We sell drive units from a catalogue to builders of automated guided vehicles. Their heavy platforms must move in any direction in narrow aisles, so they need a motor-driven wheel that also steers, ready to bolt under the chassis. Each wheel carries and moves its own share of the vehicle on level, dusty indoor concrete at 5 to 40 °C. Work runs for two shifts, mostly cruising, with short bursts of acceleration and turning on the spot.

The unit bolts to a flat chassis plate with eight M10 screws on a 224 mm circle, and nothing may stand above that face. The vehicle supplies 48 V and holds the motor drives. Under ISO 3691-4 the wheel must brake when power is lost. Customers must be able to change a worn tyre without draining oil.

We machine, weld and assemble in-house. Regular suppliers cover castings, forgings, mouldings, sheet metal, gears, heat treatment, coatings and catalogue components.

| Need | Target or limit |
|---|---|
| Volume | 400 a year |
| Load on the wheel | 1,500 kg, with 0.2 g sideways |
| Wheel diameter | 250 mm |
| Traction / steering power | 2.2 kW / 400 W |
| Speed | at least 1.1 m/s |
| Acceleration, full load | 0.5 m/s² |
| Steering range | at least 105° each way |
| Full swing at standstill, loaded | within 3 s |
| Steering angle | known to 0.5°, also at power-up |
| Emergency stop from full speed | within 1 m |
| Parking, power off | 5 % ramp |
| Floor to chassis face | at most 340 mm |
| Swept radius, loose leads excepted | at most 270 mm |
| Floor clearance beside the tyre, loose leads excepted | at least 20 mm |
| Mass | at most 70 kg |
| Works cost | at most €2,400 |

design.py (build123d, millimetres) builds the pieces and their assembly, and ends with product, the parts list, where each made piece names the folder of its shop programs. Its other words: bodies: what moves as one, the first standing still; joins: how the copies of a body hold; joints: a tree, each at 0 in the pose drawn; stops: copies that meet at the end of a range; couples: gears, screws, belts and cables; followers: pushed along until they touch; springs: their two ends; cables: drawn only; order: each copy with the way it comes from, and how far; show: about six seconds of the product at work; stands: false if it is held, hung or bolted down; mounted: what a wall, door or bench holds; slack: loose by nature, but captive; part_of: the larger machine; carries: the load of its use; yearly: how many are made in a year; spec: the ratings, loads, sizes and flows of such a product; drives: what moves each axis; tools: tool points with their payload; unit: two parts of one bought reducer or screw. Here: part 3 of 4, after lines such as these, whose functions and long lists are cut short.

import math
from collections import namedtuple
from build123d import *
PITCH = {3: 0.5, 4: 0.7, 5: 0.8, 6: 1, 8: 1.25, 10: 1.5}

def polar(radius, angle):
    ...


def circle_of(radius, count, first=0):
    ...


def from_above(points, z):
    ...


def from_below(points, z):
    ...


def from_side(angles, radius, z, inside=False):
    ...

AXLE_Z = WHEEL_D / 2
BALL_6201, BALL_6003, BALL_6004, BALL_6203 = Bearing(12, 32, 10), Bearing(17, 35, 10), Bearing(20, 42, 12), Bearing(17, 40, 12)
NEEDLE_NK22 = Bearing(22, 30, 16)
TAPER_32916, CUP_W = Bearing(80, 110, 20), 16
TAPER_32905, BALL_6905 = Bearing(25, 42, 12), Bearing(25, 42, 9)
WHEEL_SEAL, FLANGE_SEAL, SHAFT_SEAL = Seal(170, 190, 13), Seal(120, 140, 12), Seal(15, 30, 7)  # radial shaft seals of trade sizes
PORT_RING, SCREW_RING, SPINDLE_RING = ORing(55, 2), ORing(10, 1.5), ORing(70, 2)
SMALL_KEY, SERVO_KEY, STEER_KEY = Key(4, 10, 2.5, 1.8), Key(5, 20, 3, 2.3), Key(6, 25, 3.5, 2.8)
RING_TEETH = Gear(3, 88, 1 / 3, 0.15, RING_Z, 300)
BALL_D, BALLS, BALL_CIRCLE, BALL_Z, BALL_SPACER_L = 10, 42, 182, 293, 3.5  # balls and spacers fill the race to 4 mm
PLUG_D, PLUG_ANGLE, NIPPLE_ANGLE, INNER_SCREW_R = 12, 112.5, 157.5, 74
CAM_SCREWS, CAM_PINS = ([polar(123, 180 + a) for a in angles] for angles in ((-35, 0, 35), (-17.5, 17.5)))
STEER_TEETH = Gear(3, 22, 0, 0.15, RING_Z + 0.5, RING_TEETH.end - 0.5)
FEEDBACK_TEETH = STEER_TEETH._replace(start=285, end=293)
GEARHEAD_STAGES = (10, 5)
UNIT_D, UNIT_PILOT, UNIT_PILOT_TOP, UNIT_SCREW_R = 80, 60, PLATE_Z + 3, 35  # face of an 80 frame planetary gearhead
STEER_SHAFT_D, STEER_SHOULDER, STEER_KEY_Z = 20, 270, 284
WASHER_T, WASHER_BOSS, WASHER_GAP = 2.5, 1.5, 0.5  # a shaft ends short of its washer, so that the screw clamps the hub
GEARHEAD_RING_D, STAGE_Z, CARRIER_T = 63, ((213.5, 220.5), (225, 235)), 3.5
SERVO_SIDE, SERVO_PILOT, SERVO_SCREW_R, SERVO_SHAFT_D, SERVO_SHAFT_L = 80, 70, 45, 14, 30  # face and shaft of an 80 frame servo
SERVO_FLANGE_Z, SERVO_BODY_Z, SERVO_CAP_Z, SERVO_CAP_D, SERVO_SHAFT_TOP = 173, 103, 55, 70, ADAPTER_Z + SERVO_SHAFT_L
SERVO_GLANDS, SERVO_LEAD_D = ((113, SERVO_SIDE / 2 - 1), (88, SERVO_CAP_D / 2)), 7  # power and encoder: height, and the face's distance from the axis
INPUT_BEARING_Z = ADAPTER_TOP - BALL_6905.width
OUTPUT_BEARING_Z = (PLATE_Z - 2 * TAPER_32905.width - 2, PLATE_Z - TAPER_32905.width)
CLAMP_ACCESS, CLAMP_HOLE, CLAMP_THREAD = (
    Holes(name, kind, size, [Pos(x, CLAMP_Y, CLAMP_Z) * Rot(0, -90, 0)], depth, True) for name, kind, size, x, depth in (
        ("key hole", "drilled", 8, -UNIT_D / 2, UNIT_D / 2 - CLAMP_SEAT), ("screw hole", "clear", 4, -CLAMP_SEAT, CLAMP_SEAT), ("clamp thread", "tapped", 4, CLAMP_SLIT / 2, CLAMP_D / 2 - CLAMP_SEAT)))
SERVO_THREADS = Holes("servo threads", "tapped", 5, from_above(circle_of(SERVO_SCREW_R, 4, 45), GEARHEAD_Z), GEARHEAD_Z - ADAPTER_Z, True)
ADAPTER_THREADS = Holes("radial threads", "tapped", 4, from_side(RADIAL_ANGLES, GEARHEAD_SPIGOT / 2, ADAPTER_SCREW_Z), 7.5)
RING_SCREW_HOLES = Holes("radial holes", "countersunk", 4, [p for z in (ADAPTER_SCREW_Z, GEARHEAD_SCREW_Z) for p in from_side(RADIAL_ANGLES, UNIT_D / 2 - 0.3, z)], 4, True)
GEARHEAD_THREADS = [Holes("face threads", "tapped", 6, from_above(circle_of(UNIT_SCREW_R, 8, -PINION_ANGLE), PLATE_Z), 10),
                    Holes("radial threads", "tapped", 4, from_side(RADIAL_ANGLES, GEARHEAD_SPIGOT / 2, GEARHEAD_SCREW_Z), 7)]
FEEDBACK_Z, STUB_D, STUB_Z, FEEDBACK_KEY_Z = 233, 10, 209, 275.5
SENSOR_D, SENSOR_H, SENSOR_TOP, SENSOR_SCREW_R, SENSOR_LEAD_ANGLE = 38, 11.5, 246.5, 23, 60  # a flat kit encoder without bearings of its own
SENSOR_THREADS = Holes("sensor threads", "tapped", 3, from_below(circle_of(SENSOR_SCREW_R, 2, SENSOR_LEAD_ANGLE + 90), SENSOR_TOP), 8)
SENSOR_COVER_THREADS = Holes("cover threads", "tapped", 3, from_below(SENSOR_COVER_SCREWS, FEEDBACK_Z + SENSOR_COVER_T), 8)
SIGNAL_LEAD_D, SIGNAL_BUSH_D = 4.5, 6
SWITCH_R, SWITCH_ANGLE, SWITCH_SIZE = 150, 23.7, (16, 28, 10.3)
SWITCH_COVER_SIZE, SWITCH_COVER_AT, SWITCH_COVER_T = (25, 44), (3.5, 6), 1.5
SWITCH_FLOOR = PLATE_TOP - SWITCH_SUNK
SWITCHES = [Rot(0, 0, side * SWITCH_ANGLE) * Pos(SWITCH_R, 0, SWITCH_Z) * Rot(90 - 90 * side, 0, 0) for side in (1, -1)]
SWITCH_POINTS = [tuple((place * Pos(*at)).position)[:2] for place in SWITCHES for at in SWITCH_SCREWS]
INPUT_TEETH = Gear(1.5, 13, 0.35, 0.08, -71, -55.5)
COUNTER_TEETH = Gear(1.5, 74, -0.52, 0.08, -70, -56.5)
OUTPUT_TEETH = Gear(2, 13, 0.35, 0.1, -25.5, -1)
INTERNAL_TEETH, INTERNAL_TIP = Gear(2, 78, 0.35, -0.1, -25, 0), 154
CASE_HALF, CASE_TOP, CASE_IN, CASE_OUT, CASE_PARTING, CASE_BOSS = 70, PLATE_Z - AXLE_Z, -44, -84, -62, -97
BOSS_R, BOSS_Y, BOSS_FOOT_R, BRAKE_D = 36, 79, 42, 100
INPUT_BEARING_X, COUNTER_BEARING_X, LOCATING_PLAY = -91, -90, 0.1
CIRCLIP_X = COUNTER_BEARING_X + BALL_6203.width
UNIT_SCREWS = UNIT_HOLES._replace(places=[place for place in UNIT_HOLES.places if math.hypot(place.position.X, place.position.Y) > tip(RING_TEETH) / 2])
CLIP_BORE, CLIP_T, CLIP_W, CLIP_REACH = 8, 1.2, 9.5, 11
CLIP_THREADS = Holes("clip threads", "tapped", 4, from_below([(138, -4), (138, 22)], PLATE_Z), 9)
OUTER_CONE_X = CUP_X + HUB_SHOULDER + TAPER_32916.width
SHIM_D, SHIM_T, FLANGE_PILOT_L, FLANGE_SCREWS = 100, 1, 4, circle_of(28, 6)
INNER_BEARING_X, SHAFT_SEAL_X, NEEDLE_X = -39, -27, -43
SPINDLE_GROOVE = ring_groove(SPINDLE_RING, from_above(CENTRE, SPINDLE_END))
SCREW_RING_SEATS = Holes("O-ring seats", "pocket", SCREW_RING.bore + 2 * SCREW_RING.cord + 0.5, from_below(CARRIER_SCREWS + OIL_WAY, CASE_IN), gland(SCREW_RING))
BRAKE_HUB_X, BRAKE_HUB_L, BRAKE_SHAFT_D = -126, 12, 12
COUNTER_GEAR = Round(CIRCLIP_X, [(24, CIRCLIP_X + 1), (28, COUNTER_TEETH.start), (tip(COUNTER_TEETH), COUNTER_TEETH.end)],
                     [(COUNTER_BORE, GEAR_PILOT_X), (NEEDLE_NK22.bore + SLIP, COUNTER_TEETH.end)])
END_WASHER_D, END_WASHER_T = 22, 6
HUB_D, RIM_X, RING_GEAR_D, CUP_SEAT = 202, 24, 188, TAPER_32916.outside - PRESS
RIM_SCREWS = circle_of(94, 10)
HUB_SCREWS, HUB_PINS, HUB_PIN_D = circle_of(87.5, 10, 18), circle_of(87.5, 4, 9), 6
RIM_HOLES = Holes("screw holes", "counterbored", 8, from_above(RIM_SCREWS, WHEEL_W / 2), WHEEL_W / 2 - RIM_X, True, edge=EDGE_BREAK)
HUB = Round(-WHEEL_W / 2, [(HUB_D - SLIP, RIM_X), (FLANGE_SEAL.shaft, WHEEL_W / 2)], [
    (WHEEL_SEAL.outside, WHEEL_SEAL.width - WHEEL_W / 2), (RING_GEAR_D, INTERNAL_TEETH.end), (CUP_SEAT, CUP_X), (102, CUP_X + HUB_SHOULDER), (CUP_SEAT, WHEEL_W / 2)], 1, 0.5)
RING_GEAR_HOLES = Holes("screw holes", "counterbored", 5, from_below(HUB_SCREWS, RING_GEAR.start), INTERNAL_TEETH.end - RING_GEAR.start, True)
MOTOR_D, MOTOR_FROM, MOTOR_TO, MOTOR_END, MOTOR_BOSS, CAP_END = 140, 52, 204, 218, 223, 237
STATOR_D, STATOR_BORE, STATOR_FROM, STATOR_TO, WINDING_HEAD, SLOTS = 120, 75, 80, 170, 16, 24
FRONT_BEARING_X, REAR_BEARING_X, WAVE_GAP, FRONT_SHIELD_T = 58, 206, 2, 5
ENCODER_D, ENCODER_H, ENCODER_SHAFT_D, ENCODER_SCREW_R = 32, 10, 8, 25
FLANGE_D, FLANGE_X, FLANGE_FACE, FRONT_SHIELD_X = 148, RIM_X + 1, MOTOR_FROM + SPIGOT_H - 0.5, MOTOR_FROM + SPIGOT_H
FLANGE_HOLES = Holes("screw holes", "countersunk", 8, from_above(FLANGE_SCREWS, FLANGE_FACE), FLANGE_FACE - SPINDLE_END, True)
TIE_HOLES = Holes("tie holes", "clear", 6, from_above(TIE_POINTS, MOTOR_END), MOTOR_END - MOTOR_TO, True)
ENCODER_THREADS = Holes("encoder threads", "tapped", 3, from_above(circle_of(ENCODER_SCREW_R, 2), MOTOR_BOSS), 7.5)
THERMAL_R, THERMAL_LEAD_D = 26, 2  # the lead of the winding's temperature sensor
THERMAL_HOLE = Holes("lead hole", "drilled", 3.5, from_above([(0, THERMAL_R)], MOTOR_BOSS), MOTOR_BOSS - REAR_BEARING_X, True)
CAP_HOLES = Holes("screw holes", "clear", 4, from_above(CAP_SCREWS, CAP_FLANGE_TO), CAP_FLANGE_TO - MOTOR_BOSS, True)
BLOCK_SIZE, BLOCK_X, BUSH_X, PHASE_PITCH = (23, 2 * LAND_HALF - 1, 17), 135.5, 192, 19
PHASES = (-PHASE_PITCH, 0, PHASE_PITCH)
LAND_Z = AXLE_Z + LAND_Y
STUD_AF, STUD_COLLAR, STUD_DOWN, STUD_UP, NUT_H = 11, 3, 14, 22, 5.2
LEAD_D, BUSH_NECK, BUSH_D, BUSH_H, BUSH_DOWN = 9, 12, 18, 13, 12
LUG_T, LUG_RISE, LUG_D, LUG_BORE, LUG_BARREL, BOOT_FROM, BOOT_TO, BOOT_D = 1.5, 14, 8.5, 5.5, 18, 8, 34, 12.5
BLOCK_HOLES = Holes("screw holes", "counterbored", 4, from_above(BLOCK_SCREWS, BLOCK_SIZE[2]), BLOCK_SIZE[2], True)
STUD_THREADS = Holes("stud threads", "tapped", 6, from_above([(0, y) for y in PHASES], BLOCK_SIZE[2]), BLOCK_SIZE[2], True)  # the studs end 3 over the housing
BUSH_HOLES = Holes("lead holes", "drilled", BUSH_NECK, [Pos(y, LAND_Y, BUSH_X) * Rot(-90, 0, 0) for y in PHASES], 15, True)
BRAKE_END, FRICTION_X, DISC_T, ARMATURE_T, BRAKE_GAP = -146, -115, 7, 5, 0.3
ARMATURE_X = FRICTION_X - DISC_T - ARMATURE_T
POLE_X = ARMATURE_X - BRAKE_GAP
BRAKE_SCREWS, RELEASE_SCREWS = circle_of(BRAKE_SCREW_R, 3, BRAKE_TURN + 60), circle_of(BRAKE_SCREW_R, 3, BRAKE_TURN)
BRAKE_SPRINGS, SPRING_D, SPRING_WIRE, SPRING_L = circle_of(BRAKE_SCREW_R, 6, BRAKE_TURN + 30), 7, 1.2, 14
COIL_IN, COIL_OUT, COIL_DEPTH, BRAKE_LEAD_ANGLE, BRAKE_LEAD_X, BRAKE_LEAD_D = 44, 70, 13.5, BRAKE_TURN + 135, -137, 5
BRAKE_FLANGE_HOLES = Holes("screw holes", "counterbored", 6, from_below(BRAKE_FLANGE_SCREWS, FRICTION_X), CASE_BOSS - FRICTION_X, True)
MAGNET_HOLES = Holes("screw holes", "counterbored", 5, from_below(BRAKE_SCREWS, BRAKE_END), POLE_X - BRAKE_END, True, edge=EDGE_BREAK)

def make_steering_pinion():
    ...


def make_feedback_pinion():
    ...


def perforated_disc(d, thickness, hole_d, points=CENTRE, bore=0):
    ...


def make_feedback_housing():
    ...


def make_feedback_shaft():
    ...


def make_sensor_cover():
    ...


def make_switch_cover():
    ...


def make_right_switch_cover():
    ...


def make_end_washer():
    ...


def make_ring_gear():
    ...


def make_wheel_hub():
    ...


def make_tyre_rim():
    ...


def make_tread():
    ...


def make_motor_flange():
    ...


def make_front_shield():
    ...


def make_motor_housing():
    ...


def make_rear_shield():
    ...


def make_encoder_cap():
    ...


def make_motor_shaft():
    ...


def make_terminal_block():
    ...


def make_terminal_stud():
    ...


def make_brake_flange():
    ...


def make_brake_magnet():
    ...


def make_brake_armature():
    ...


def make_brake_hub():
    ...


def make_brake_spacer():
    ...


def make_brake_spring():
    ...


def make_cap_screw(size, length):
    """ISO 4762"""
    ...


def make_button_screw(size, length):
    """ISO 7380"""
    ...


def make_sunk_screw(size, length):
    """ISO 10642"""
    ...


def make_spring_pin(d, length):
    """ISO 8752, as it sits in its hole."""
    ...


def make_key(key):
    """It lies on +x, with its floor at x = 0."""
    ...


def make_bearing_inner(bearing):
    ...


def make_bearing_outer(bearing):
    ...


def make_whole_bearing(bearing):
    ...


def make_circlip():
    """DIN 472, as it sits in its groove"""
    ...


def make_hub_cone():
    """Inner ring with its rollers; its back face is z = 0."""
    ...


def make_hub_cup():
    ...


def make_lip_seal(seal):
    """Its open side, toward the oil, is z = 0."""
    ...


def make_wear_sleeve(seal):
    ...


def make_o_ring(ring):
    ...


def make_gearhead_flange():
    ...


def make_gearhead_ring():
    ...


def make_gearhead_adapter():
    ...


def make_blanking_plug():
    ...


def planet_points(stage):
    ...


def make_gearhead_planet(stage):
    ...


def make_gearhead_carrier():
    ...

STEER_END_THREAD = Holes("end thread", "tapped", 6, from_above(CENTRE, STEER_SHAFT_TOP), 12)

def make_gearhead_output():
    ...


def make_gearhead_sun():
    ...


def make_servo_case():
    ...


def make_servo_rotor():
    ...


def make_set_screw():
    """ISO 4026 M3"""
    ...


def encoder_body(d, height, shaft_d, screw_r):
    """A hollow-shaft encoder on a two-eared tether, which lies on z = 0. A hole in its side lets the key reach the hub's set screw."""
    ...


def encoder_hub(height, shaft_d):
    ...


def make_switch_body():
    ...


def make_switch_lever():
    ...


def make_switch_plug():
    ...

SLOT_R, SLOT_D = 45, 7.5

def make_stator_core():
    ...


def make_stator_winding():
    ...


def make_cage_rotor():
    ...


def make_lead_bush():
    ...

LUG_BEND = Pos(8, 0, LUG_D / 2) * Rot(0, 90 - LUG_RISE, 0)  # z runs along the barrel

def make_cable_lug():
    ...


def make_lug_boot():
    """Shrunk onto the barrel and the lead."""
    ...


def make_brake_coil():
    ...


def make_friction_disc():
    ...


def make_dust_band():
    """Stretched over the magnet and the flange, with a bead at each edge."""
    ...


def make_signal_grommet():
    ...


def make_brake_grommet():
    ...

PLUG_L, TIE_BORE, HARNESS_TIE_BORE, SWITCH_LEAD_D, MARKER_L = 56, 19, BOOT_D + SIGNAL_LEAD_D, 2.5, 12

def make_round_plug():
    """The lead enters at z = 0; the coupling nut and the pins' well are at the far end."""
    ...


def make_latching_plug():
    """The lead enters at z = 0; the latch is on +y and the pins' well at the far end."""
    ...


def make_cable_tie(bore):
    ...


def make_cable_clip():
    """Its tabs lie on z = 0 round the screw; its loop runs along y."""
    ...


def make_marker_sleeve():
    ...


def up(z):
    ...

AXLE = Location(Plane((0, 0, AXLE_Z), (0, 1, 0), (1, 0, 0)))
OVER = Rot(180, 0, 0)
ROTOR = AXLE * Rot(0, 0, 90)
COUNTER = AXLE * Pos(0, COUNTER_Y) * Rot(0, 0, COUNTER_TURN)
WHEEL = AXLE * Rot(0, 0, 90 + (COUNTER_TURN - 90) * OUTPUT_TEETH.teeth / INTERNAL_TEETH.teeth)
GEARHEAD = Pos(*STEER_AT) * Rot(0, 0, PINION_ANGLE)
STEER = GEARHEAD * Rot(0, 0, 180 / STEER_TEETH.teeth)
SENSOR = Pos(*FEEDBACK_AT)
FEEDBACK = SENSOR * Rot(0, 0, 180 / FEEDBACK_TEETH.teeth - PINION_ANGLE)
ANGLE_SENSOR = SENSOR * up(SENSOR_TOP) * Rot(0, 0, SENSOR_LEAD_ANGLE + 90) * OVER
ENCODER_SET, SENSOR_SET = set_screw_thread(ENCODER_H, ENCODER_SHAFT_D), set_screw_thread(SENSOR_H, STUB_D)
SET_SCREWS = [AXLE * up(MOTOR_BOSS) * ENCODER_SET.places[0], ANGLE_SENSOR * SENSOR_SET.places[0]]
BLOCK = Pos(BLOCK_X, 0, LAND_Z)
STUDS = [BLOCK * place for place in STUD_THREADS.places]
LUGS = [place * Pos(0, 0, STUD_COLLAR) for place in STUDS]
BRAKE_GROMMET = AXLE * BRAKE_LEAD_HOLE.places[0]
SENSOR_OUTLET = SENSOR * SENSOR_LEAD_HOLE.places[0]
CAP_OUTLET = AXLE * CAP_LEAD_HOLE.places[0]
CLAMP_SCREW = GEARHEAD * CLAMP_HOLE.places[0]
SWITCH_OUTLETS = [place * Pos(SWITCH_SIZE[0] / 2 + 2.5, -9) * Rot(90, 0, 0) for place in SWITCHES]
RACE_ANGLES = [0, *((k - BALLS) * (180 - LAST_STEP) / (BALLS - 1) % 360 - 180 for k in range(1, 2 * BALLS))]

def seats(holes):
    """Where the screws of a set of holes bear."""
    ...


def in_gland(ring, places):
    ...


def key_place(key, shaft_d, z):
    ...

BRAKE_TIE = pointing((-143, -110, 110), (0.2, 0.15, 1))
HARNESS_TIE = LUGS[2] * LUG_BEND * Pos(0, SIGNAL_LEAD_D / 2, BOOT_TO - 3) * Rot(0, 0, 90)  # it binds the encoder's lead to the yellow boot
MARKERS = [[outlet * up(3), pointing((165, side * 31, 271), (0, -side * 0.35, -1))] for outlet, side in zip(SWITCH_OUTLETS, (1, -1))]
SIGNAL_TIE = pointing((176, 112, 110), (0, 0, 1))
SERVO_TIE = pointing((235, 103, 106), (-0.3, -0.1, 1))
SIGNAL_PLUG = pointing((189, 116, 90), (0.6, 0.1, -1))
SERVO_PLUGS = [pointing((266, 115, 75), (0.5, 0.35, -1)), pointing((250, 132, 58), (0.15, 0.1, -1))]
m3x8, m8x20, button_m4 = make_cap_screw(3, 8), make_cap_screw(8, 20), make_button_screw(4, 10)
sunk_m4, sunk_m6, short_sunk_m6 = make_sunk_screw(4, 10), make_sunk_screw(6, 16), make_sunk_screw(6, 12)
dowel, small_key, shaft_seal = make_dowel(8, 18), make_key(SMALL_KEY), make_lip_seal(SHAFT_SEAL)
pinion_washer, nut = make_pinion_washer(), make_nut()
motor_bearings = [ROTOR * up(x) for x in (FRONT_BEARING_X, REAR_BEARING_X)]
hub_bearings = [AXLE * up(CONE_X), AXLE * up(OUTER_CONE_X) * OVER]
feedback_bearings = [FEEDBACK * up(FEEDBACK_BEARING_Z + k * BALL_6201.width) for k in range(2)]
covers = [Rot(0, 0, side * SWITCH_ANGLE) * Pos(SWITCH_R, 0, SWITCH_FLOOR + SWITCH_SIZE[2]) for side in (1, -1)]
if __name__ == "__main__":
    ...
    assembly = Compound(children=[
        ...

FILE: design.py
        COUNTER * up(COUNTER_BEARING_X) * make_bearing_inner(BALL_6203),  # Counter bearing inner-1
        COUNTER * up(COUNTER_BEARING_X) * make_bearing_outer(BALL_6203),  # Counter bearing outer-1
        COUNTER * up(CIRCLIP_X) * make_circlip(),  # Circlip-1
        COUNTER * up(NEEDLE_X) * make_whole_bearing(NEEDLE_NK22),  # Needle bearing-1
        COUNTER * up(COUNTER_BEARING_X) * OVER * make_end_washer(),  # End washer-1
        COUNTER * up(COUNTER_BEARING_X - END_WASHER_T) * OVER * sunk_m6,  # End screw-1

        WHEEL * make_tyre_rim(),  # Tyre rim-1
        WHEEL * make_tread(),  # Tread-1
        *[WHEEL * place * m8x20 for place in seats(RIM_HOLES)],  # Rim screw
        WHEEL * make_wheel_hub(),  # Wheel hub-1
        WHEEL * up(RIM_X) * make_wear_sleeve(FLANGE_SEAL),  # Hub sleeve-1
        WHEEL * make_ring_gear(),  # Ring gear-1
        *[WHEEL * Pos(*at, INTERNAL_TEETH.end - 10) * make_spring_pin(HUB_PIN_D, 20) for at in HUB_PINS],  # Hub dowel
        *[WHEEL * place * make_cap_screw(5, 30) for place in seats(RING_GEAR_HOLES)],  # Hub screw
        WHEEL * up(HUB.start + WHEEL_SEAL.width) * OVER * make_lip_seal(WHEEL_SEAL),  # Wheel seal-1
        *[place * make_hub_cone() for place in hub_bearings],  # Hub bearing cone
        *[place * make_hub_cup() for place in hub_bearings],  # Hub bearing cup
        AXLE * make_motor_flange(),  # Motor flange-1
        AXLE * up(FLANGE_X + FLANGE_SEAL.width) * OVER * make_lip_seal(FLANGE_SEAL),  # Flange seal-1
        *[AXLE * place * make_sunk_screw(8, 20) for place in seats(FLANGE_HOLES)],  # Flange screw
        AXLE * in_gland(SPINDLE_RING, SPINDLE_GROOVE.places)[0] * make_o_ring(SPINDLE_RING),  # Spindle O-ring-1
        AXLE * up(OUTER_CONE_X) * perforated_disc(SHIM_D, SHIM_T, TAPER_32916.bore + 0.1),  # Bearing shim-1

        AXLE * make_front_shield(),  # Front shield-1
        ROTOR * make_motor_shaft(),  # Motor shaft-1
        ROTOR * make_cage_rotor(),  # Cage rotor-1
        *[place * make_bearing_inner(BALL_6004) for place in motor_bearings],  # Motor bearing inner
        *[place * make_bearing_outer(BALL_6004) for place in motor_bearings],  # Motor bearing outer
        AXLE * up(REAR_BEARING_X + BALL_6004.width) * perforated_disc(BALL_6004.outside, WAVE_GAP, 34),  # Wave washer-1
        AXLE * make_motor_housing(),  # Motor housing-1
        AXLE * make_stator_core(),  # Stator core-1
        AXLE * make_stator_winding(),  # Stator winding-1
        AXLE * make_rear_shield(),  # Rear shield-1
        *[AXLE * place * make_cap_screw(6, 175) for place in seats(TIE_HOLES)],  # Tie screw
        AXLE * up(MOTOR_BOSS) * encoder_body(ENCODER_D, ENCODER_H, ENCODER_SHAFT_D, ENCODER_SCREW_R),  # Encoder body-1
        AXLE * up(MOTOR_BOSS) * encoder_hub(ENCODER_H, ENCODER_SHAFT_D),  # Encoder hub-1
        *[place * make_set_screw() for place in SET_SCREWS],  # Hub set screw
        *[AXLE * place * up(1.5) * make_button_screw(3, 8) for place in ENCODER_THREADS.places],  # Encoder screw
        AXLE * make_encoder_cap(),  # Encoder cap-1
        *[AXLE * place * make_cap_screw(4, 12) for place in seats(CAP_HOLES)],  # Cap screw
        BLOCK * make_terminal_block(),  # Terminal block-1
        *[BLOCK * place * make_cap_screw(4, 18) for place in seats(BLOCK_HOLES)],  # Block screw
        *[place * make_terminal_stud() for place in STUDS],  # Terminal stud
        *[place * make_cable_lug() for place in LUGS],  # Cable lug
        *[place * up(LUG_T + k * NUT_H) * nut for k in range(2) for place in LUGS],  # Terminal nut
        LUGS[0] * LUG_BEND * make_lug_boot(),  # Red boot-1
        LUGS[1] * LUG_BEND * make_lug_boot(),  # Green boot-1
        LUGS[2] * LUG_BEND * make_lug_boot(),  # Yellow boot-1
        *[AXLE * place * make_lead_bush() for place in BUSH_HOLES.places],  # Lead bush

        AXLE * make_brake_flange(),  # Brake flange-1
        *[AXLE * place * make_cap_screw(6, 20) for place in seats(BRAKE_FLANGE_HOLES)],  # Brake flange screw
        ROTOR * key_place(SMALL_KEY, BRAKE_SHAFT_D, BRAKE_HUB_X + BRAKE_HUB_L / 2) * small_key,  # Brake key-1
        ROTOR * up(BRAKE_HUB_X) * make_brake_hub(),  # Brake hub-1
        ROTOR * up(BRAKE_HUB_X - 1.5) * perforated_disc(16, 1.5, 4.3),  # Brake hub washer-1
        ROTOR * up(BRAKE_HUB_X - 1.5) * OVER * make_cap_screw(4, 10),  # Brake hub screw-1
        ROTOR * up(FRICTION_X - DISC_T) * make_friction_disc(),  # Friction disc-1
        AXLE * up(ARMATURE_X) * make_brake_armature(),  # Brake armature-1
        *[AXLE * Pos(*at, POLE_X) * make_brake_spacer() for at in BRAKE_SCREWS],  # Brake spacer
        *[AXLE * Pos(*at, ARMATURE_X - SPRING_L) * make_brake_spring() for at in BRAKE_SPRINGS],  # Brake spring
        AXLE * make_brake_magnet(),  # Brake magnet-1
        AXLE * make_brake_coil(),  # Brake coil-1
        BRAKE_GROMMET * make_brake_grommet(),  # Brake grommet-1
        *[AXLE * place * make_cap_screw(5, 35) for place in seats(MAGNET_HOLES)],  # Brake screw
        AXLE * make_dust_band(),  # Dust band-1

        GEARHEAD * make_gearhead_flange(),  # Gearhead flange-1
        GEARHEAD * make_gearhead_ring(),  # Gearhead ring-1
        *[GEARHEAD * up(z) * make_whole_bearing(TAPER_32905) for z in OUTPUT_BEARING_Z],  # Gearhead bearing
        GEARHEAD * up(INPUT_BEARING_Z) * make_whole_bearing(BALL_6905),  # Sun bearing-1
        STEER * make_gearhead_output(),  # Gearhead output-1
        *[STEER * Pos(*at, STAGE_Z[1][0]) * make_gearhead_planet(1) for at in planet_points(1)],  # Second planet
        GEARHEAD * make_gearhead_carrier(),  # Gearhead carrier-1
        *[GEARHEAD * Pos(*at, STAGE_Z[0][0]) * make_gearhead_planet(0) for at in planet_points(0)],  # First planet
        GEARHEAD * make_gearhead_sun(),  # Gearhead sun-1
        GEARHEAD * make_gearhead_adapter(),  # Gearhead adapter-1
        *[GEARHEAD * place * sunk_m4 for place in seats(RING_SCREW_HOLES)],  # Gearhead screw
        CLAMP_SCREW * make_cap_screw(4, 12),  # Clamp screw-1
        GEARHEAD * CLAMP_ACCESS.places[0] * make_blanking_plug(),  # Blanking plug-1
        GEARHEAD * make_servo_case(),  # Servo case-1
        GEARHEAD * make_servo_rotor(),  # Servo rotor-1
        *[GEARHEAD * place * make_cap_screw(5, 14) for place in from_below(circle_of(SERVO_SCREW_R, 4, 45), SERVO_FLANGE_Z)],  # Servo screw
        *[place * make_cap_screw(6, 14) for place in seats(UNIT_SCREWS)],  # Unit screw
        STEER * key_place(STEER_KEY, STEER_SHAFT_D, STEER_KEY_Z) * make_key(STEER_KEY),  # Steering key-1
        STEER * make_steering_pinion(),  # Steering pinion-1
        STEER * up(STEER_TEETH.end) * pinion_washer,  # Pinion washer-1
        STEER * up(STEER_TEETH.end + WASHER_T) * short_sunk_m6,  # Pinion screw-1
        SENSOR * make_feedback_housing(),  # Feedback housing-1
        FEEDBACK * make_feedback_shaft(),  # Feedback shaft-1
        *[place * make_bearing_inner(BALL_6201) for place in feedback_bearings],  # Feedback bearing inner
        *[place * make_bearing_outer(BALL_6201) for place in feedback_bearings],  # Feedback bearing outer
        ANGLE_SENSOR * encoder_body(SENSOR_D, SENSOR_H, STUB_D, SENSOR_SCREW_R),  # Angle sensor body-1
        ANGLE_SENSOR * encoder_hub(SENSOR_H, STUB_D),  # Angle sensor hub-1
        *[SENSOR * place * up(1.5) * m3x8 for place in (*SENSOR_THREADS.places, *SENSOR_COVER_THREADS.places)],  # Sensor screw
        SENSOR * up(FEEDBACK_Z) * make_sensor_cover(),  # Sensor cover-1
        FEEDBACK * key_place(SMALL_KEY, BALL_6201.bore, FEEDBACK_KEY_Z) * small_key,  # Feedback key-1
        FEEDBACK * make_feedback_pinion(),  # Feedback pinion-1
        FEEDBACK * up(FEEDBACK_TEETH.end) * pinion_washer,  # Pinion washer-2
        FEEDBACK * up(FEEDBACK_TEETH.end + WASHER_T) * short_sunk_m6,  # Pinion screw-2
        *[place * make_switch_body() for place in SWITCHES],  # Limit switch
        *[place * make_switch_lever() for place in SWITCHES],  # Switch lever
        *[place * make_switch_plug() for place in SWITCHES],  # Switch plug
        covers[0] * make_switch_cover(),  # Switch cover-1
        covers[1] * make_right_switch_cover(),  # Right switch cover-1
        *[place * make_cap_screw(3, 20) for place in from_above(SWITCH_POINTS, SWITCH_FLOOR + SWITCH_SIZE[2] + SWITCH_COVER_T)],  # Switch screw
        *[place * make_signal_grommet() for place in (CAP_OUTLET, SENSOR_OUTLET)],  # Signal grommet
        *[place * make_round_plug() for place in (SIGNAL_PLUG, SERVO_PLUGS[0])],  # Round plug
        SERVO_PLUGS[1] * make_latching_plug(),  # Latching plug-1
        *[place * make_cable_tie(TIE_BORE) for place in (BRAKE_TIE, SIGNAL_TIE, SERVO_TIE)],  # Cable tie
        HARNESS_TIE * make_cable_tie(HARNESS_TIE_BORE),  # Harness tie-1
        *[place * make_cable_clip() for place in CLIP_THREADS.places],  # Cable clip
        *[place * up(2 * CLIP_T) * make_cap_screw(4, 10) for place in CLIP_THREADS.places],  # Clip screw
        *[place * make_marker_sleeve() for pair in MARKERS for place in pair],  # Marker sleeve
    ])


# ---- Product

def made(material, finish, **more):
    return {"material": material, "finish": finish, **more}


def bought(name, finish=None, grams=None, **more):
    return {"bought": name, **({"finish": finish} if finish else {}), **({"grams": grams} if grams else {}), **more}


def o_ring(ring):
    return bought(f"ORING {ring.bore}x{ring.cord}", RUBBER, material="rubber NBR")


def threads(*sets):
    return [{"male": False, "d": holes.size, "pitch": PITCH[holes.size], "from": list(place.position), "to": list((place * up(-holes.depth)).position)} for holes in sets for place in holes.places]


def male_thread(d, pitch, start, end):
    return {"male": True, "d": d, "pitch": pitch, "from": [0, 0, start], "to": [0, 0, end]}


BLACK, DARK, RUBBER = "black paint", "blackened steel", "black rubber"
ALLOY, CASE_STEEL, IRON, MILD, FREE = "alloy steel 42CrMo4", "case-hardening steel 16MnCr5", "ductile iron", "mild steel S235", "free-cutting steel 11SMnPb30"
GEARHEAD_NAME = "planetary gearbox, 80 frame, two stages, 50:1, tapered roller output bearings, with servo adapter"
SERVO_NAME = "servo motor 48 V 400 W 11 A 3000 rpm with encoder, 80 frame"
MOTOR_NAME = "frameless three-phase induction motor 120 x 90, 48 V 2200 W 52 A, with temperature sensor"
ENCODER_NAME = "hollow-shaft incremental encoder 32 mm, 256 pulses, 5 V"
SENSOR_NAME = "through-shaft absolute kit encoder 38 mm, flat, with turns counter, 5 V"
SWITCH_NAME = "roller lever micro switch 250 V 5 A, normally closed"
TAPER_NAME = "tapered roller bearing 32916, 80 x 110 x 20"

PLUG_BODIES = ["signal plug", "servo power plug", "servo encoder plug"]
PHASE_COLOURS = ("Red", "Green", "Yellow")

# Each piece: the body of each copy (a name and a count, or a list), and what it is.
PIECES = {
    "Outer ring": ("chassis", 1, made(ALLOY, "steel")),
    "Trip cam": ("chassis", 1, made(MILD, DARK)),
    "Cam screw": ("chassis", 3, bought("ISO10642 M4x10", DARK)),
    "Cam dowel": ("chassis", len(CAM_PINS), bought("spring pin ISO 8752 6 x 12", DARK, 2, material="spring steel")),
    "Slewing seal": ("chassis", 2, bought("slewing ring lip seal profile 5.5 x 2", RUBBER, 7, material="rubber NBR")),
    "Inner ring": ("turret", 1, made(ALLOY, "steel")),
    "Ball": ("turret", BALLS, bought("BALL 10")),
    "Ball spacer": ("turret", BALLS, bought("slewing ring ball spacer 9 x 3.5", "white plastic", material="PA6")),
    "Filling plug": ("turret", 1, made(ALLOY, "steel")),
    "Plug pin": ("turret", 1, bought("spring pin ISO 8752 4 x 20", DARK, 1, material="spring steel")),
    "Grease nipple": ("turret", 1, bought("grease nipple DIN 71412 A M6", "brass", 4, material="brass C360", threads=[male_thread(6, 1, 0, -5.5)])),
    "Ring screw": ("turret", 8, bought("ISO4762 M8x25", DARK)),
    "Top plate": ("turret", 1, made("structural steel S355", BLACK)),
    "Plate screw": ("turret", 6, bought("ISO10642 M8x25", DARK)),
    "Plate dowel": ("turret", 2, bought("ISO2338 8x18")),
    "Stop block": ("turret", 1, made("structural steel S355", DARK)),
    "Stop screw": ("turret", 2, bought("ISO10642 M6x16", DARK)),
    "Gear case": ("turret", 1, made(IRON, BLACK)),
    "Lid gasket": ("turret", 1, made("rubber NBR", RUBBER)),
    "Case lid": ("turret", 1, made(MILD, DARK)),
    "Cover gasket": ("turret", 1, made("rubber NBR", RUBBER)),
    "Inspection cover": ("turret", 1, made(MILD, BLACK)),
    "Cover screw": ("turret", 3, bought("ISO7380 M4x10", DARK)),
    "Breather": ("turret", 1, bought("breather plug M8", "brass", 10, material="brass C360", threads=[male_thread(8, 1.25, 0, -8)])),
    "Hub carrier": ("turret", 1, made(IRON, BLACK)),
    "Carrier sleeve": ("turret", 1, bought("shaft wear sleeve 170 x 14.5, hard-chromed and plunge-ground", "chrome", 18, material="stainless steel 304")),
    "Carrier dowel": ("turret", 1, bought("ISO2338 8x18")),
    "Carrier screw": ("turret", 6, bought("ISO4762 M8x20", DARK)),
    "Port O-ring": ("turret", 3, o_ring(PORT_RING)),
    "Screw O-ring": ("turret", len(SCREW_RING_SEATS.places), o_ring(SCREW_RING)),
    "Plug washer": ("turret", 2, bought("sealing ring DIN 7603 A 12 x 16 x 1.5", "copper", 1, material="copper")),
    "Oil plug": ("turret", 2, bought("screw plug DIN 908 M12 x 1.5", DARK, 14, threads=[male_thread(12, 1.5, 0, -12)])),
    "Through shaft": ("rotor", 1, made(CASE_STEEL, "steel")),
    "Input bearing inner": ("rotor", 2, bought("BEARING 6003")),
    "Input bearing outer": ("turret", 2, bought("BEARING 6003")),
    "Shaft seal": ("turret", 2, bought("radial shaft seal 15 x 30 x 7", RUBBER, 6, material="rubber NBR")),
    "Spline sleeve": ("rotor", 1, made(ALLOY, "steel")),
    "Countershaft": ("countershaft", 1, made(CASE_STEEL, "steel")),
    "Counter gear": ("countershaft", 1, made(CASE_STEEL, "steel")),
    "Counter bearing inner": ("countershaft", 1, bought("BEARING 6203")),
    "Counter bearing outer": ("turret", 1, bought("BEARING 6203")),
    "Circlip": ("turret", 1, bought("circlip DIN 472 40 x 1.75", DARK, 5, material="spring steel", flexible=True)),
    "Needle bearing": ("turret", 1, bought("needle roller bearing NK 22/16, 22 x 30 x 16", "steel", 30)),
    "End washer": ("countershaft", 1, made(MILD, "steel")),
    "End screw": ("countershaft", 1, bought("ISO10642 M6x16", DARK)),
    "Tyre rim": ("wheel", 1, made(IRON, BLACK)),
    # The tread is urethane rubber: hard polyurethane that is poured on the primed rim and cured there. It sinks 1.4 under the payload; no softer compound will do.
    "Tread": ("wheel", 1, made("rubber", "#aa5618 plastic", compound="cast polyurethane, 93 Shore A")),
    "Rim screw": ("wheel", len(RIM_SCREWS), bought("ISO4762 M8x20", DARK)),
    "Wheel hub": ("wheel", 1, made(IRON, "cast iron")),
    "Hub sleeve": ("wheel", 1, bought("shaft wear sleeve 120 x 14.5, hard-chromed and plunge-ground", "chrome", 13, material="stainless steel 304")),
    "Ring gear": ("wheel", 1, made(CASE_STEEL, "steel")),
    "Hub dowel": ("wheel", len(HUB_PINS), bought("spring pin ISO 8752 6 x 20", DARK, 3, material="spring steel")),
    "Hub screw": ("wheel", len(HUB_SCREWS), bought("ISO4762 M5x30", DARK)),
    "Wheel seal": ("wheel", 1, bought("radial shaft seal 170 x 190 x 13", RUBBER, 140, material="rubber NBR")),
    "Hub bearing cone": ("turret", 2, bought(TAPER_NAME, "steel", 370)),
    "Hub bearing cup": ("wheel", 2, bought(TAPER_NAME, "steel", 170)),
    "Motor flange": ("turret", 1, made(IRON, BLACK)),
    "Flange seal": ("turret", 1, bought("radial shaft seal 120 x 140 x 12", RUBBER, 85, material="rubber NBR")),
    "Flange screw": ("turret", len(FLANGE_SCREWS), bought("ISO10642 M8x20", DARK)),
    "Spindle O-ring": ("turret", 1, o_ring(SPINDLE_RING)),
    "Bearing shim": ("turret", 1, bought("shim rings DIN 988 80 x 100, picked to measure in steps of 0.05", "steel", 22)),
    "Front shield": ("turret", 1, made("aluminium 6061-T6", "aluminium")),
    "Motor shaft": ("rotor", 1, made(ALLOY, "steel")),
    "Cage rotor": ("rotor", 1, bought(MOTOR_NAME, "steel", 2500)),
    "Motor bearing inner": ("rotor", 2, bought("BEARING 6004")),
    "Motor bearing outer": ("turret", 2, bought("BEARING 6004")),
    "Wave washer": ("turret", 1, bought("split wave spring 34 x 42, 3 free, 100 N at 2 high", DARK, 2, material="spring steel")),
    "Motor housing": ("turret", 1, made("aluminium 6063-T6", "aluminium")),
    "Stator core": ("turret", 1, bought(MOTOR_NAME, "steel", 4000)),
    "Stator winding": ("turret", 1, bought(MOTOR_NAME, "copper", 1900)),
    "Rear shield": ("turret", 1, made("aluminium A356", BLACK)),
    "Tie screw": ("turret", 4, bought("socket-head motor tie screw M6 x 175", DARK, 40, threads=[male_thread(6, 1, -151, -175)])),
    "Encoder body": ("turret", 1, bought(ENCODER_NAME, "black plastic", 25)),
    "Encoder hub": ("rotor", 1, bought(ENCODER_NAME, "aluminium", 5, threads=threads(ENCODER_SET))),
    "Hub set screw": (["rotor", "feedback pinion"], 2, bought("ISO4026 M3x4", DARK)),
    "Encoder screw": ("turret", 2, bought("ISO7380 M3x8")),
    "Encoder cap": ("turret", 1, made("aluminium 6061-T6", BLACK)),
    "Cap screw": ("turret", 3, bought("ISO4762 M4x12", "zinc steel")),
    "Terminal block": ("turret", 1, made("phenolic laminate", "black plastic", threads=threads(STUD_THREADS))),

    "Block screw": ("turret", 2, bought("ISO4762 M4x18", DARK)),
    "Terminal stud": ("turret", 3, made("brass C360", "brass", threads=[male_thread(6, 1, -2, -STUD_DOWN), male_thread(6, 1, STUD_COLLAR + 1.5, STUD_UP)])),
    "Cable lug": ("turret", 3, bought("tubular cable lug 16 mm2 M6", "copper", 7, material="copper")),
    "Terminal nut": ("turret", 6, bought("ISO4032 M6", "brass")),
    "Red boot": ("turret", 1, bought("heat-shrink boot 13 x 26, red", "#b8383c plastic", 1, material="rubber")),
    "Green boot": ("turret", 1, bought("heat-shrink boot 13 x 26, green", "#2f5a48 plastic", 1, material="rubber")),
    "Yellow boot": ("turret", 1, bought("heat-shrink boot 13 x 26, yellow", "#d4b028 plastic", 1, material="rubber")),
    "Lead bush": ("turret", 3, bought("rubber cable bush 12 / 9", RUBBER, 3, material="rubber NBR")),
    "Brake flange": ("turret", 1, made("steel C45", DARK)),
    "Brake flange screw": ("turret", 3, bought("ISO4762 M6x20", DARK)),
    "Brake key": ("rotor", 1, bought("parallel key DIN 6885 A 4 x 4 x 10", "steel", 1)),
    "Brake hub": ("rotor", 1, made("steel C45", "steel")),
    "Brake hub washer": ("rotor", 1, bought("large washer 4.3 x 16 x 1.5", "zinc steel", 2)),
    "Brake hub screw": ("rotor", 1, bought("ISO4762 M4x10", DARK)),
    "Friction disc": ("rotor", 1, bought("lined brake disc 70 x 7, 22 square bore", "#4a4038 plastic", 50)),
    "Brake armature": ("armature", 1, made(MILD, "zinc steel")),
    "Brake spacer": ("turret", 3, made(FREE, "steel")),
    "Brake spring": ("turret", 6, made("spring steel", "steel")),
    "Brake magnet": ("turret", 1, made(MILD, "zinc steel")),
    "Brake coil": ("turret", 1, bought("brake coil 24 V 25 W with suppressor diode", "copper", 170)),
    "Brake grommet": ("turret", 1, bought("rubber cable bush 7 / 5", RUBBER, 1, material="rubber NBR")),
    "Brake screw": ("turret", 3, bought("ISO4762 M5x35", DARK)),
    "Dust band": ("turret", 1, bought("brake dust band 100 x 16", RUBBER, 10, material="rubber NBR")),
    "Gearhead flange": ("turret", 1, bought(GEARHEAD_NAME, "aluminium", 280, threads=threads(*GEARHEAD_THREADS))),
    "Gearhead ring": ("turret", 1, bought(GEARHEAD_NAME, DARK, 720)),
    "Gearhead bearing": ("turret", 2, bought(GEARHEAD_NAME, "steel", 65)),
    "Sun bearing": ("turret", 1, bought(GEARHEAD_NAME, "steel", 42)),
    "Gearhead output": ("steering pinion", 1, bought(GEARHEAD_NAME, "steel", 260, threads=threads(STEER_END_THREAD))),
    "Second planet": ("steering pinion", 3, bought(GEARHEAD_NAME, "steel", 35)),
    "Gearhead carrier": ("first carrier", 1, bought(GEARHEAD_NAME, "steel", 90)),
    "First planet": ("first carrier", 3, bought(GEARHEAD_NAME, "steel", 30)),
    "Gearhead sun": ("servo rotor", 1, bought(GEARHEAD_NAME, "steel", 105, threads=threads(CLAMP_THREAD))),
    "Gearhead adapter": ("turret", 1, bought(GEARHEAD_NAME, "aluminium", 250, threads=threads(SERVO_THREADS, ADAPTER_THREADS))),
    "Gearhead screw": ("turret", 8, bought(GEARHEAD_NAME, DARK, 1, threads=[male_thread(4, PITCH[4], -2.5, -10)])),
    "Clamp screw": ("servo rotor", 1, bought("ISO4762 M4x12", DARK)),
    "Blanking plug": ("turret", 1, bought("rubber blanking plug 8", RUBBER, 1, material="rubber NBR")),
    "Servo case": ("turret", 1, bought(SERVO_NAME, "#2c2c2e paint", 1600)),
    "Servo rotor": ("servo rotor", 1, bought(SERVO_NAME, "steel", 600)),
    "Servo screw": ("turret", 4, bought("ISO4762 M5x14", DARK)),
    "Unit screw": ("turret", len(UNIT_SCREWS.places), bought("ISO4762 M6x14", DARK)),
    "Steering key": ("steering pinion", 1, bought("parallel key DIN 6885 A 6 x 6 x 25", "steel", 5)),
    "Steering pinion": ("steering pinion", 1, made("steel C45", "steel")),
    "Pinion washer": (["steering pinion", "feedback pinion"], 2, made(MILD, DARK)),
    "Pinion screw": (["steering pinion", "feedback pinion"], 2, bought("ISO10642 M6x12", DARK)),
    "Feedback housing": ("turret", 1, made("aluminium 6061-T6", "aluminium")),
    "Feedback shaft": ("feedback pinion", 1, made("steel C45", DARK)),
    "Feedback bearing inner": ("feedback pinion", 2, bought("BEARING 6201")),
    "Feedback bearing outer": ("turret", 2, bought("BEARING 6201")),
    "Angle sensor body": ("turret", 1, bought(SENSOR_NAME, "black plastic", 45)),
    "Angle sensor hub": ("feedback pinion", 1, bought(SENSOR_NAME, "aluminium", 6, threads=threads(SENSOR_SET))),
    "Sensor screw": ("turret", 5, bought("ISO4762 M3x8")),
    "Sensor cover": ("turret", 1, made("aluminium 5052-H32", "aluminium")),
    "Feedback key": ("feedback pinion", 1, bought("parallel key DIN 6885 A 4 x 4 x 10", "steel", 1)),
    "Feedback pinion": ("feedback pinion", 1, made("steel C45", "steel")),
    "Limit switch": ("turret", 2, bought(SWITCH_NAME, "black plastic", 6)),
    "Switch lever": (["left lever", "right lever"], 2, bought(SWITCH_NAME, "brass", 1)),
    "Switch plug": ("turret", 2, bought("two-pole insulated 4.8 spade receptacle", "#c05a5e plastic", 2)),
    "Switch cover": ("turret", 1, made("steel DC01", BLACK)),
    "Right switch cover": ("turret", 1, made("steel DC01", BLACK)),
    "Switch screw": ("turret", 4, bought("ISO4762 M3x20", DARK)),
    "Signal grommet": ("turret", 2, bought("rubber cable bush 6 / 4.5", RUBBER, 1, material="rubber NBR")),
    "Round plug": (PLUG_BODIES[:2], 2, bought("keyed round cable plug, 20 mm shell, IP67; 4 x 30 A or 19 x 5 A", "black plastic", 35)),
    "Latching plug": (PLUG_BODIES[2], 1, bought("keyed latching encoder plug, 9 poles", "black plastic", 10)),
    "Harness tie": ("turret", 1, bought("cable tie 3.6 mm, short", "white plastic", 1, material="PA6")),
    "Cable tie": ("turret", 3, bought("cable tie 3.6 mm", "white plastic", 1, material="PA6")),
    "Cable clip": ("turret", 2, bought("P-clip 8 for an M4 screw", "black plastic", 1, material="PA6")),
    "Clip screw": ("turret", 2, bought("ISO4762 M4x10", DARK)),
    "Marker sleeve": ("turret", 4, bought("wire marker sleeve 2.5 x 12", "white plastic", material="PVC")),
}


def copies(*names):
    return [f"{name}-{k + 1}" for name in names for k in range(PIECES[name][1])]


BODIES = {}
for name, (body, count, _) in PIECES.items():
    for copy, owner in zip(copies(name), [body] * count if isinstance(body, str) else body):
        BODIES.setdefault(owner, []).append(copy)

X, Y, Z = Vector(1, 0, 0), Vector(0, 1, 0), Vector(0, 0, 1)


def put(names, way, travel):
    return {"put": [names] if isinstance(names, str) else names, "from": list(way), "travel": travel}


def group(name, first, *steps):
    return {"group": name, "steps": [{"put": [first] if isinstance(first, str) else first}, *steps]}


def outward(place):
    return place.z_axis.direction


def bearing(name, k=1):
    return [f"{name} inner-{k}", f"{name} outer-{k}"]


def hinge(name, at, axis, moves=None, on="turret", **more):
    return {"name": name, "type": "hinge", "on": on, "moves": moves or name, "at": list(at), "axis": list(axis), **more}


def joined(names, other, how):
    return [[copy, other, how] for copy in names]


def feed(k):
    """A ball or spacer enters by the filling hole and is pushed round the groove."""
    step = {"put": [f"{'Ball spacer' if k % 2 else 'Ball'}-{k // 2 + 1}"], "path": [[*polar(-45, PLUG_ANGLE), 0], [0, 0, 30]]}
    return {**step, "turn": {"at": [0, 0, BALL_Z], "axis": list(Z), "angle": -RACE_ANGLES[k]}} if k else step


ORDER = [
    {"put": ["Gear case-1"]},
    put(bearing("Input bearing") + bearing("Counter bearing"), X, 140), put("Circlip-1", X, 140), put("Through shaft-1", X, 170),
    # The gear drops in at the middle of its slot, comes to rest on the input pinion, and slides against its bearing.
    {"put": ["Counter gear-1"], "path": [[CASE_PARTING - (COUNTER_GEAR.start + COUNTER_TEETH.end) / 2, 0, 0], [0, 0, 140]]},
    put(bearing("Input bearing", 2) + ["Carrier dowel-1", *copies("Port O-ring")[:2]], X, 100),
    group("carrier", "Hub carrier-1", put(["Shaft seal-1", "Carrier sleeve-1"], X, 95), put(["Needle bearing-1", *copies("Screw O-ring"), "Plug washer-1"], -X, 25), put("Oil plug-1", -X, 25)),
    put("@carrier", X, 100), put(copies("Carrier screw"), X, 110), put("Spline sleeve-1", X, 80),
    put("Countershaft-1", X, 150), put("End washer-1", -X, 30), put("End screw-1", -X, 30),
    group("hub", "Wheel hub-1", put(["Hub bearing cone-1", "Hub bearing cup-1"], -X, 65), put(["Hub bearing cone-2", "Hub bearing cup-2"], X, 30), put("Hub sleeve-1", X, 20),
          put(copies("Hub dowel"), -X, 55), put("Ring gear-1", -X, 45), put(copies("Hub screw"), -X, 60), put("Wheel seal-1", -X, 20)),
    put("@hub", X, 100), put(["Bearing shim-1", "Spindle O-ring-1"], X, 30),
    group("flange", "Motor flange-1", put("Flange seal-1", -X, 20)), put("@flange", X, 35), put(copies("Flange screw"), X, 30),
    group("tyre", "Tyre rim-1", {"put": ["Tread-1"], "in_place": "poured"}), put("@tyre", X, 105), put(copies("Rim screw"), X, 50),
    group("rotor", "Motor shaft-1", put("Cage rotor-1", X, 170), put(bearing("Motor bearing"), -X, 75), put(bearing("Motor bearing", 2), X, 35)),
    group("rear shield", "Rear shield-1", put("Wave washer-1", -X, 30)),
    *[group(f"{colour} lead", f"Cable lug-{k}", put(f"{colour} boot-1", outward(LUG_BEND), 25)) for k, colour in enumerate(PHASE_COLOURS, 1)],
    group("motor", "Motor housing-1", put(["Stator core-1", "Stator winding-1"], X, 150), put(copies("Lead bush") + ["Terminal block-1"], Z, 20),
          put(copies("Block screw"), Z, 30), put(copies("Terminal stud"), Z, 20), put("Front shield-1", -X, 25), put("@rotor", X, 210), put("@rear shield", X, 45),
          put(["Encoder body-1", "Encoder hub-1"], X, 20), put(copies("Encoder screw"), X, 25), put("Hub set screw-1", outward(SET_SCREWS[0]), 18),
          put("Encoder cap-1", X, 20), put(copies("Cap screw"), X, 25), put("Signal grommet-1", outward(CAP_OUTLET), 12),
          *[put(f"@{colour} lead", Z, 30) for colour in PHASE_COLOURS], put(copies("Terminal nut")[:3], Z, 25), put(copies("Terminal nut")[3:], Z, 25)),
    put("@motor", X, 60), put(copies("Tie screw"), X, 200),
    group("brake flange", "Brake flange-1", put("Shaft seal-2", X, 15)),
    put("Port O-ring-3", -X, 45), put("@brake flange", -X, 45), put(copies("Brake flange screw"), -X, 40),
    put("Brake key-1", Z, 10), put("Brake hub-1", -X, 20), put("Brake hub washer-1", -X, 10), put("Brake hub screw-1", -X, 20), put("Friction disc-1", -X, 25),
    group("brake", "Brake magnet-1", put(["Brake coil-1", *copies("Brake spring")], X, 25), put("Brake grommet-1", outward(BRAKE_GROMMET), 15),
          put("Brake armature-1", X, 10), put(copies("Brake spacer"), X, 20)),
    put("@brake", -X, 30), put(copies("Brake screw"), -X, 50), put("Dust band-1", -X, 40),
    put("Cover gasket-1", -X, 60), put("Inspection cover-1", -X, 60), put(copies("Cover screw"), -X, 25), put(["Breather-1", "Plug washer-2"], Y, 20), put("Oil plug-2", Y, 30),
    put(["Lid gasket-1", *copies("Plate dowel")], Z, 25), put("Case lid-1", Z, 20),
    group("plate", "Top plate-1", put("Stop block-1", Z, 15), put(copies("Stop screw"), Z, 25), put(copies("Cable clip"), -Z, 15), put(copies("Clip screw"), -Z, 25)),
    put("@plate", Z, 30), put(copies("Plate screw"), Z, 40),
    group("steering drive", copies(*(name for name, (_, _, what) in PIECES.items() if what.get("bought") == GEARHEAD_NAME)),
          put(["Servo case-1", "Servo rotor-1"], -Z, 40), put(copies("Servo screw"), -Z, 140), put("Clamp screw-1", outward(CLAMP_SCREW), 55),
          put("Blanking plug-1", outward(CLAMP_SCREW), 15), put("Steering key-1", STEER.x_axis.direction, 12)),
    put("@steering drive", -Z, 45),
    group("sensor shaft", "Feedback shaft-1", put(["Angle sensor body-1", "Angle sensor hub-1"], -Z, 50), put("Hub set screw-2", outward(SET_SCREWS[1]), 20)),
    group("feedback", "Feedback housing-1", put(bearing("Feedback bearing"), Z, 25), put(bearing("Feedback bearing", 2), Z, 20), put("@sensor shaft", -Z, 70),
          put(copies("Sensor screw")[:2], -Z, 30), put("Sensor cover-1", -Z, 35),
          put(copies("Sensor screw")[2:], -Z, 20), put("Feedback key-1", FEEDBACK.x_axis.direction, 10), put("Signal grommet-2", outward(SENSOR_OUTLET), 12)),
    put("@feedback", -Z, 40), put(copies("Unit screw"), Z, 50),
    *[step for k, place in enumerate(SWITCHES, 1) for step in (
        group(f"switch {k}", [f"Limit switch-{k}", f"Switch lever-{k}"], put(f"Switch plug-{k}", place.x_axis.direction, 15)), put(f"@switch {k}", Z, 20))],
    put(copies("Switch cover", "Right switch cover"), Z, 20), put(copies("Switch screw"), Z, 30),
    group("slewing ring", "Inner ring-1", put("Outer ring-1", Z, 35), *[feed(k) for k in sorted(range(2 * BALLS), key=lambda k: -abs(RACE_ANGLES[k]))],
          put("Filling plug-1", (*polar(-1, PLUG_ANGLE), 0), 35), put("Plug pin-1", Z, 30), put("Grease nipple-1", (*polar(-1, NIPPLE_ANGLE), 0), 15),
          put("Slewing seal-1", Z, 15), put("Slewing seal-2", -Z, 15), put(copies("Cam dowel"), -Z, 15), put("Trip cam-1", -Z, 15), put(copies("Cam screw"), -Z, 20)),
    put("@slewing ring", Z, 30), put(copies("Ring screw"), Z, 45),
    put(["Steering pinion-1", "Feedback pinion-1"], Z, 45), put(copies("Pinion washer"), Z, 15), put(copies("Pinion screw"), Z, 20),
    {"put": copies("Marker sleeve"), "in_place": "threaded"}, put(copies("Round plug", "Latching plug"), -Z, 20), {"put": copies("Cable tie", "Harness tie"), "in_place": "tied"},
]


def along(place, x, y, z, way=1):
    """A point of a cable in a hole, tie or plug, with the way it runs there."""
    return (place * Pos(x, y, z)).position, outward(place) * way


def cable(d, finish, *route, plug=None):
    """route: points, or points with their direction. At a plain point the cable heads from the last one to the next."""
    points = [Vector(p[0] if len(p) == 2 else p) for p in route]
    ways = [Vector(p[1]) if len(p) == 2 else (points[min(k + 1, len(route) - 1)] - points[max(k - 1, 0)]) for k, p in enumerate(route)]
    bodies = ["turret"] * (len(route) - 2) + [plug or "turret"] * 2
    return {"d": d, "finish": finish, "through": [[body, list(p), list(way.normalized())] for body, p, way in zip(bodies, points, ways)]}


def in_clip(k, x, z):
    """A point of a lead in a clip's loop."""
    return (CLIP_THREADS.places[k] * Pos(CLIP_REACH + x, 0, CLIP_BORE / 2 + CLIP_T - z)).position, Y


def harness(x, y):
    """From the second clip past the motor down to the signal plug."""
    return [in_clip(1, x, y), (156 + x, 44 + y, 248 + y), (166 + x, 68 + y, 214 + y), (176 + x, 88 + y, 185 + y),
            along(SIGNAL_TIE, 4 + x / 2, 2.6 * y, 0, -1), along(SIGNAL_PLUG, x - 1, 2.6 * y, 0), along(SIGNAL_PLUG, x - 1, 2.6 * y, 12)]


def switch_lead(k):
    """From a switch through its two markers over the plate's edge."""
    return [along(SWITCH_OUTLETS[k], 0, 0, 0), *(along(marker, 0, 0, z) for marker in MARKERS[k] for z in (0, MARKER_L))]


THERMAL_WAY = AXLE * THERMAL_HOLE.places[0]
SERVO_OUTLETS = [GEARHEAD * from_side([-90], reach, z)[0] for z, reach in SERVO_GLANDS]

# The vehicle holds the battery, fuse, contactor, stop button and both drives; the unit's leads end at their studs and plugs.
# 48 V battery > traction inverter, 3 x 52 A (104 A peak) > M6 studs > three sleeved 16 mm2 phase leads > stator.
# 48 V battery > servo drive, 3 x 11 A (28 A peak) > round servo plug > 4 x 1.5 mm2 lead > servo. Its 5 V encoder: the latching plug.
# 24 V, 1.1 A from the inverter's brake output > 2 x 0.75 mm2 lead with a free end > brake coil, with its diode.
# Signal plug: 5 V, 50 mA traction encoder, and the winding's temperature sensor, which joins its lead under the cap > inverter;
# 5 V, 20 mA angle sensor and both normally closed limit switches, each on a two-core lead > servo drive.
# The stop button opens the contactor and the brake output: the springs brake.
CABLES = [
    *[cable(LEAD_D, "#e6dcc0 plastic", ((STATOR_TO + WINDING_HEAD - 1, y, AXLE_Z + 37), (0.5, 0, 1)), ((BUSH_X, y, LAND_Z - BUSH_DOWN), Z), ((BUSH_X, y, LAND_Z + BUSH_H), Z),
            along(lug * LUG_BEND, 0, 0, BOOT_TO, -1), along(lug * LUG_BEND, 0, 0, LUG_BARREL, -1)) for y, lug in zip(PHASES, LUGS)],
    cable(BRAKE_LEAD_D, RUBBER, along(BRAKE_GROMMET, 0, 0, (COIL_OUT - BRAKE_D) / 2), along(BRAKE_GROMMET, 0, 0, 5), (-139, -80, 162), (-144, -103, 138),
          along(BRAKE_TIE, -4, -4, 0, -1), (-146, -114, 85), (-154, -118, 69), (-166, -122, 76), (-161, -119, 95), along(BRAKE_TIE, -4, 4, 0),
          (-122, -103, 142), (-124, -100, 166), (-142, -98, 166), (-146, -101, 142), along(BRAKE_TIE, 0, 0, 0, -1),
          (-174, -120, 88), (-176, -122, 66), (-158, -120, 57), (-139, -115, 80), along(BRAKE_TIE, 4, -4, 0),
          (-108, -108, 142), (-105, -106, 163), (-124, -106, 170), (-134, -106, 146), along(BRAKE_TIE, 4, 4, 0, -1), (-145, -110, 88), (-150, -111, 72)),
    cable(THERMAL_LEAD_D, "white plastic", ((STATOR_TO + WINDING_HEAD, 0, AXLE_Z + SLOT_R), X), along(THERMAL_WAY, 0, 0, -THERMAL_HOLE.depth), along(THERMAL_WAY, 0, 0, -2),
          ((MOTOR_BOSS + 3, 0, AXLE_Z + ENCODER_D / 2), -Z)),
    cable(SIGNAL_LEAD_D, RUBBER, along(CAP_OUTLET, 0, 0, ENCODER_D / 2 - 30), along(CAP_OUTLET, 0, 0, 6), (230, 6, 192), (210, 27, 222), along(HARNESS_TIE, BOOT_D / 2, 0, 0, -1),
          (158, 42, 216), (161, 66, 196), (171, 92, 163), along(SIGNAL_TIE, -1, -5.5, 0, -1), (186, 118, 62), (188, 124, 28), (168, 126, 30), (162, 118, 72), along(SIGNAL_TIE, -5.5, 0, 0),
          (164, 104, 145), (166, 116, 166), (176, 130, 158), along(SIGNAL_TIE, 0, 5.5, 0, -1), along(SIGNAL_PLUG, 2.8, 0, 0), along(SIGNAL_PLUG, 2.8, 0, 12), plug=PLUG_BODIES[0]),
    cable(SIGNAL_LEAD_D, RUBBER, along(SENSOR_OUTLET, 0, 0, (SENSOR_D - UNIT_D) / 2), along(SENSOR_OUTLET, 0, 0, 6), (143, -52, 250), in_clip(0, -1.6, 0), *harness(-1.6, 0), plug=PLUG_BODIES[0]),
    cable(SWITCH_LEAD_D, RUBBER, *switch_lead(0), (169, 14, 248), (164, 1, 249), (154, 5, 257), *harness(2, -1.4), plug=PLUG_BODIES[0]),
    cable(SWITCH_LEAD_D, RUBBER, *switch_lead(1), (159, -19, 253), in_clip(0, 2, 1.4), *harness(2, 1.4), plug=PLUG_BODIES[0]),
    *[cable(SERVO_LEAD_D, "#2c2c2e rubber", along(outlet, 0, 0, 3), along(outlet, 0, 0, 9), (172, 84, 108 - 18 * k), (204, 84 + 4 * k, 92 - 12 * k), (228, 94 + 4 * k, 84 - 6 * k),
            along(SERVO_TIE, -4, -4 + 8 * k, 0), (208 + 2 * k, 86 + 14 * k, 160 - 8 * k), (216 + 2 * k, 84 + 15 * k, 187 - 10 * k), (234, 88 + 14 * k, 164 - 8 * k), along(SERVO_TIE, 4, -4 + 8 * k, 0, -1),
            along(plug, 0, 0, 0), along(plug, 0, 0, 12), plug=PLUG_BODIES[k + 1]) for k, (outlet, plug) in enumerate(zip(SERVO_OUTLETS, SERVO_PLUGS))],
]

TRACTION_RATIO = COUNTER_TEETH.teeth / INPUT_TEETH.teeth * INTERNAL_TEETH.teeth / OUTPUT_TEETH.teeth
RING_RATIO = RING_TEETH.teeth / STEER_TEETH.teeth
STEER_RATIO = RING_RATIO * math.prod(GEARHEAD_STAGES)
TRACTION_TORQUE, TRACTION_RPM, SERVO_TORQUE, SERVO_RPM = 6.3, 3320, 1.27, 3000  # rated, N m at the motors
MESH_YIELD, GEARHEAD_YIELD = 0.97, 0.94
STEER_OUTPUT, TRACTION_OUTPUT = SERVO_TORQUE * STEER_RATIO * GEARHEAD_YIELD * MESH_YIELD, TRACTION_TORQUE * TRACTION_RATIO * MESH_YIELD ** 2
PAYLOAD = 1500
AXLE_AT = (0, 0, AXLE_Z)

product = {
    "name": "Heavy-duty AGV drive-and-steer wheel, 250 mm, 2.2 kW",
    "yearly": 400,
    "part_of": "automated guided vehicle",
    "stands": False,
    "mounted": ["Outer ring-1"],
    "pieces": {name: what if "bought" in what else {"folder": name.lower().replace(" ", "_"), **what} for name, (_, _, what) in PIECES.items()},
    "bodies": BODIES,
    # Every screw and stud is set with medium-strength thread locker.
    "joins": [
        ["Tread-1", "Tyre rim-1", "overmould"], ["Brake coil-1", "Brake magnet-1", "glue"],
        ["Cage rotor-1", "Motor shaft-1", "press"], ["Stator core-1", "Motor housing-1", "press"], ["Steering pinion-1", "Gearhead output-1", "press"],  # all three are shrunk
        *joined(copies("Front shield", "Rear shield"), "Motor housing-1", "press"), ["Gearhead sun-1", "Servo rotor-1", "clamp"], ["Blanking plug-1", "Gearhead adapter-1", "press"],
        ["Counter bearing inner-1", "Countershaft-1", "press"], ["Needle bearing-1", "Hub carrier-1", "press"],
        ["Carrier sleeve-1", "Hub carrier-1", "press"], ["Hub sleeve-1", "Wheel hub-1", "press"],
        ["Wheel seal-1", "Wheel hub-1", "press"], ["Flange seal-1", "Motor flange-1", "press"], ["Shaft seal-1", "Hub carrier-1", "press"], ["Shaft seal-2", "Brake flange-1", "press"],
        *joined(copies("Slewing seal"), "Outer ring-1", "press"), *joined(copies("Hub bearing cup"), "Wheel hub-1", "press"),
        *joined(copies("Input bearing inner"), "Through shaft-1", "press"), *joined(copies("Motor bearing inner"), "Motor shaft-1", "press"),
        *joined(copies("Lead bush"), "Motor housing-1", "press"), ["Brake grommet-1", "Brake magnet-1", "press"],
        ["Signal grommet-1", "Encoder cap-1", "press"], ["Signal grommet-2", "Feedback housing-1", "press"],
        # Dowels are m6 in H7; the spring pins and the wave spring press outward in their holes. All are drawn size on size
        *joined(copies("Plate dowel", "Carrier dowel"), "Gear case-1", "press"), *joined(copies("Hub dowel"), "Wheel hub-1", "press"),
        ["Plug pin-1", "Inner ring-1", "press"], *joined(copies("Cam dowel"), "Outer ring-1", "press"), ["Wave washer-1", "Rear shield-1", "press"],
        *joined(copies("Hub dowel"), "Ring gear-1", "press"), *joined(copies("Cam dowel"), "Trip cam-1", "press"),
        # The band is stretched on, the boots are shrunk on, and the receptacles grip their tabs by spring
        ["Dust band-1", "Brake magnet-1", "press"],
        *[[f"{colour} boot-1", f"Cable lug-{k}", "press"] for k, colour in enumerate(PHASE_COLOURS, 1)],
        *[[f"Switch plug-{k}", f"Limit switch-{k}", "press"] for k in (1, 2)],
    ],
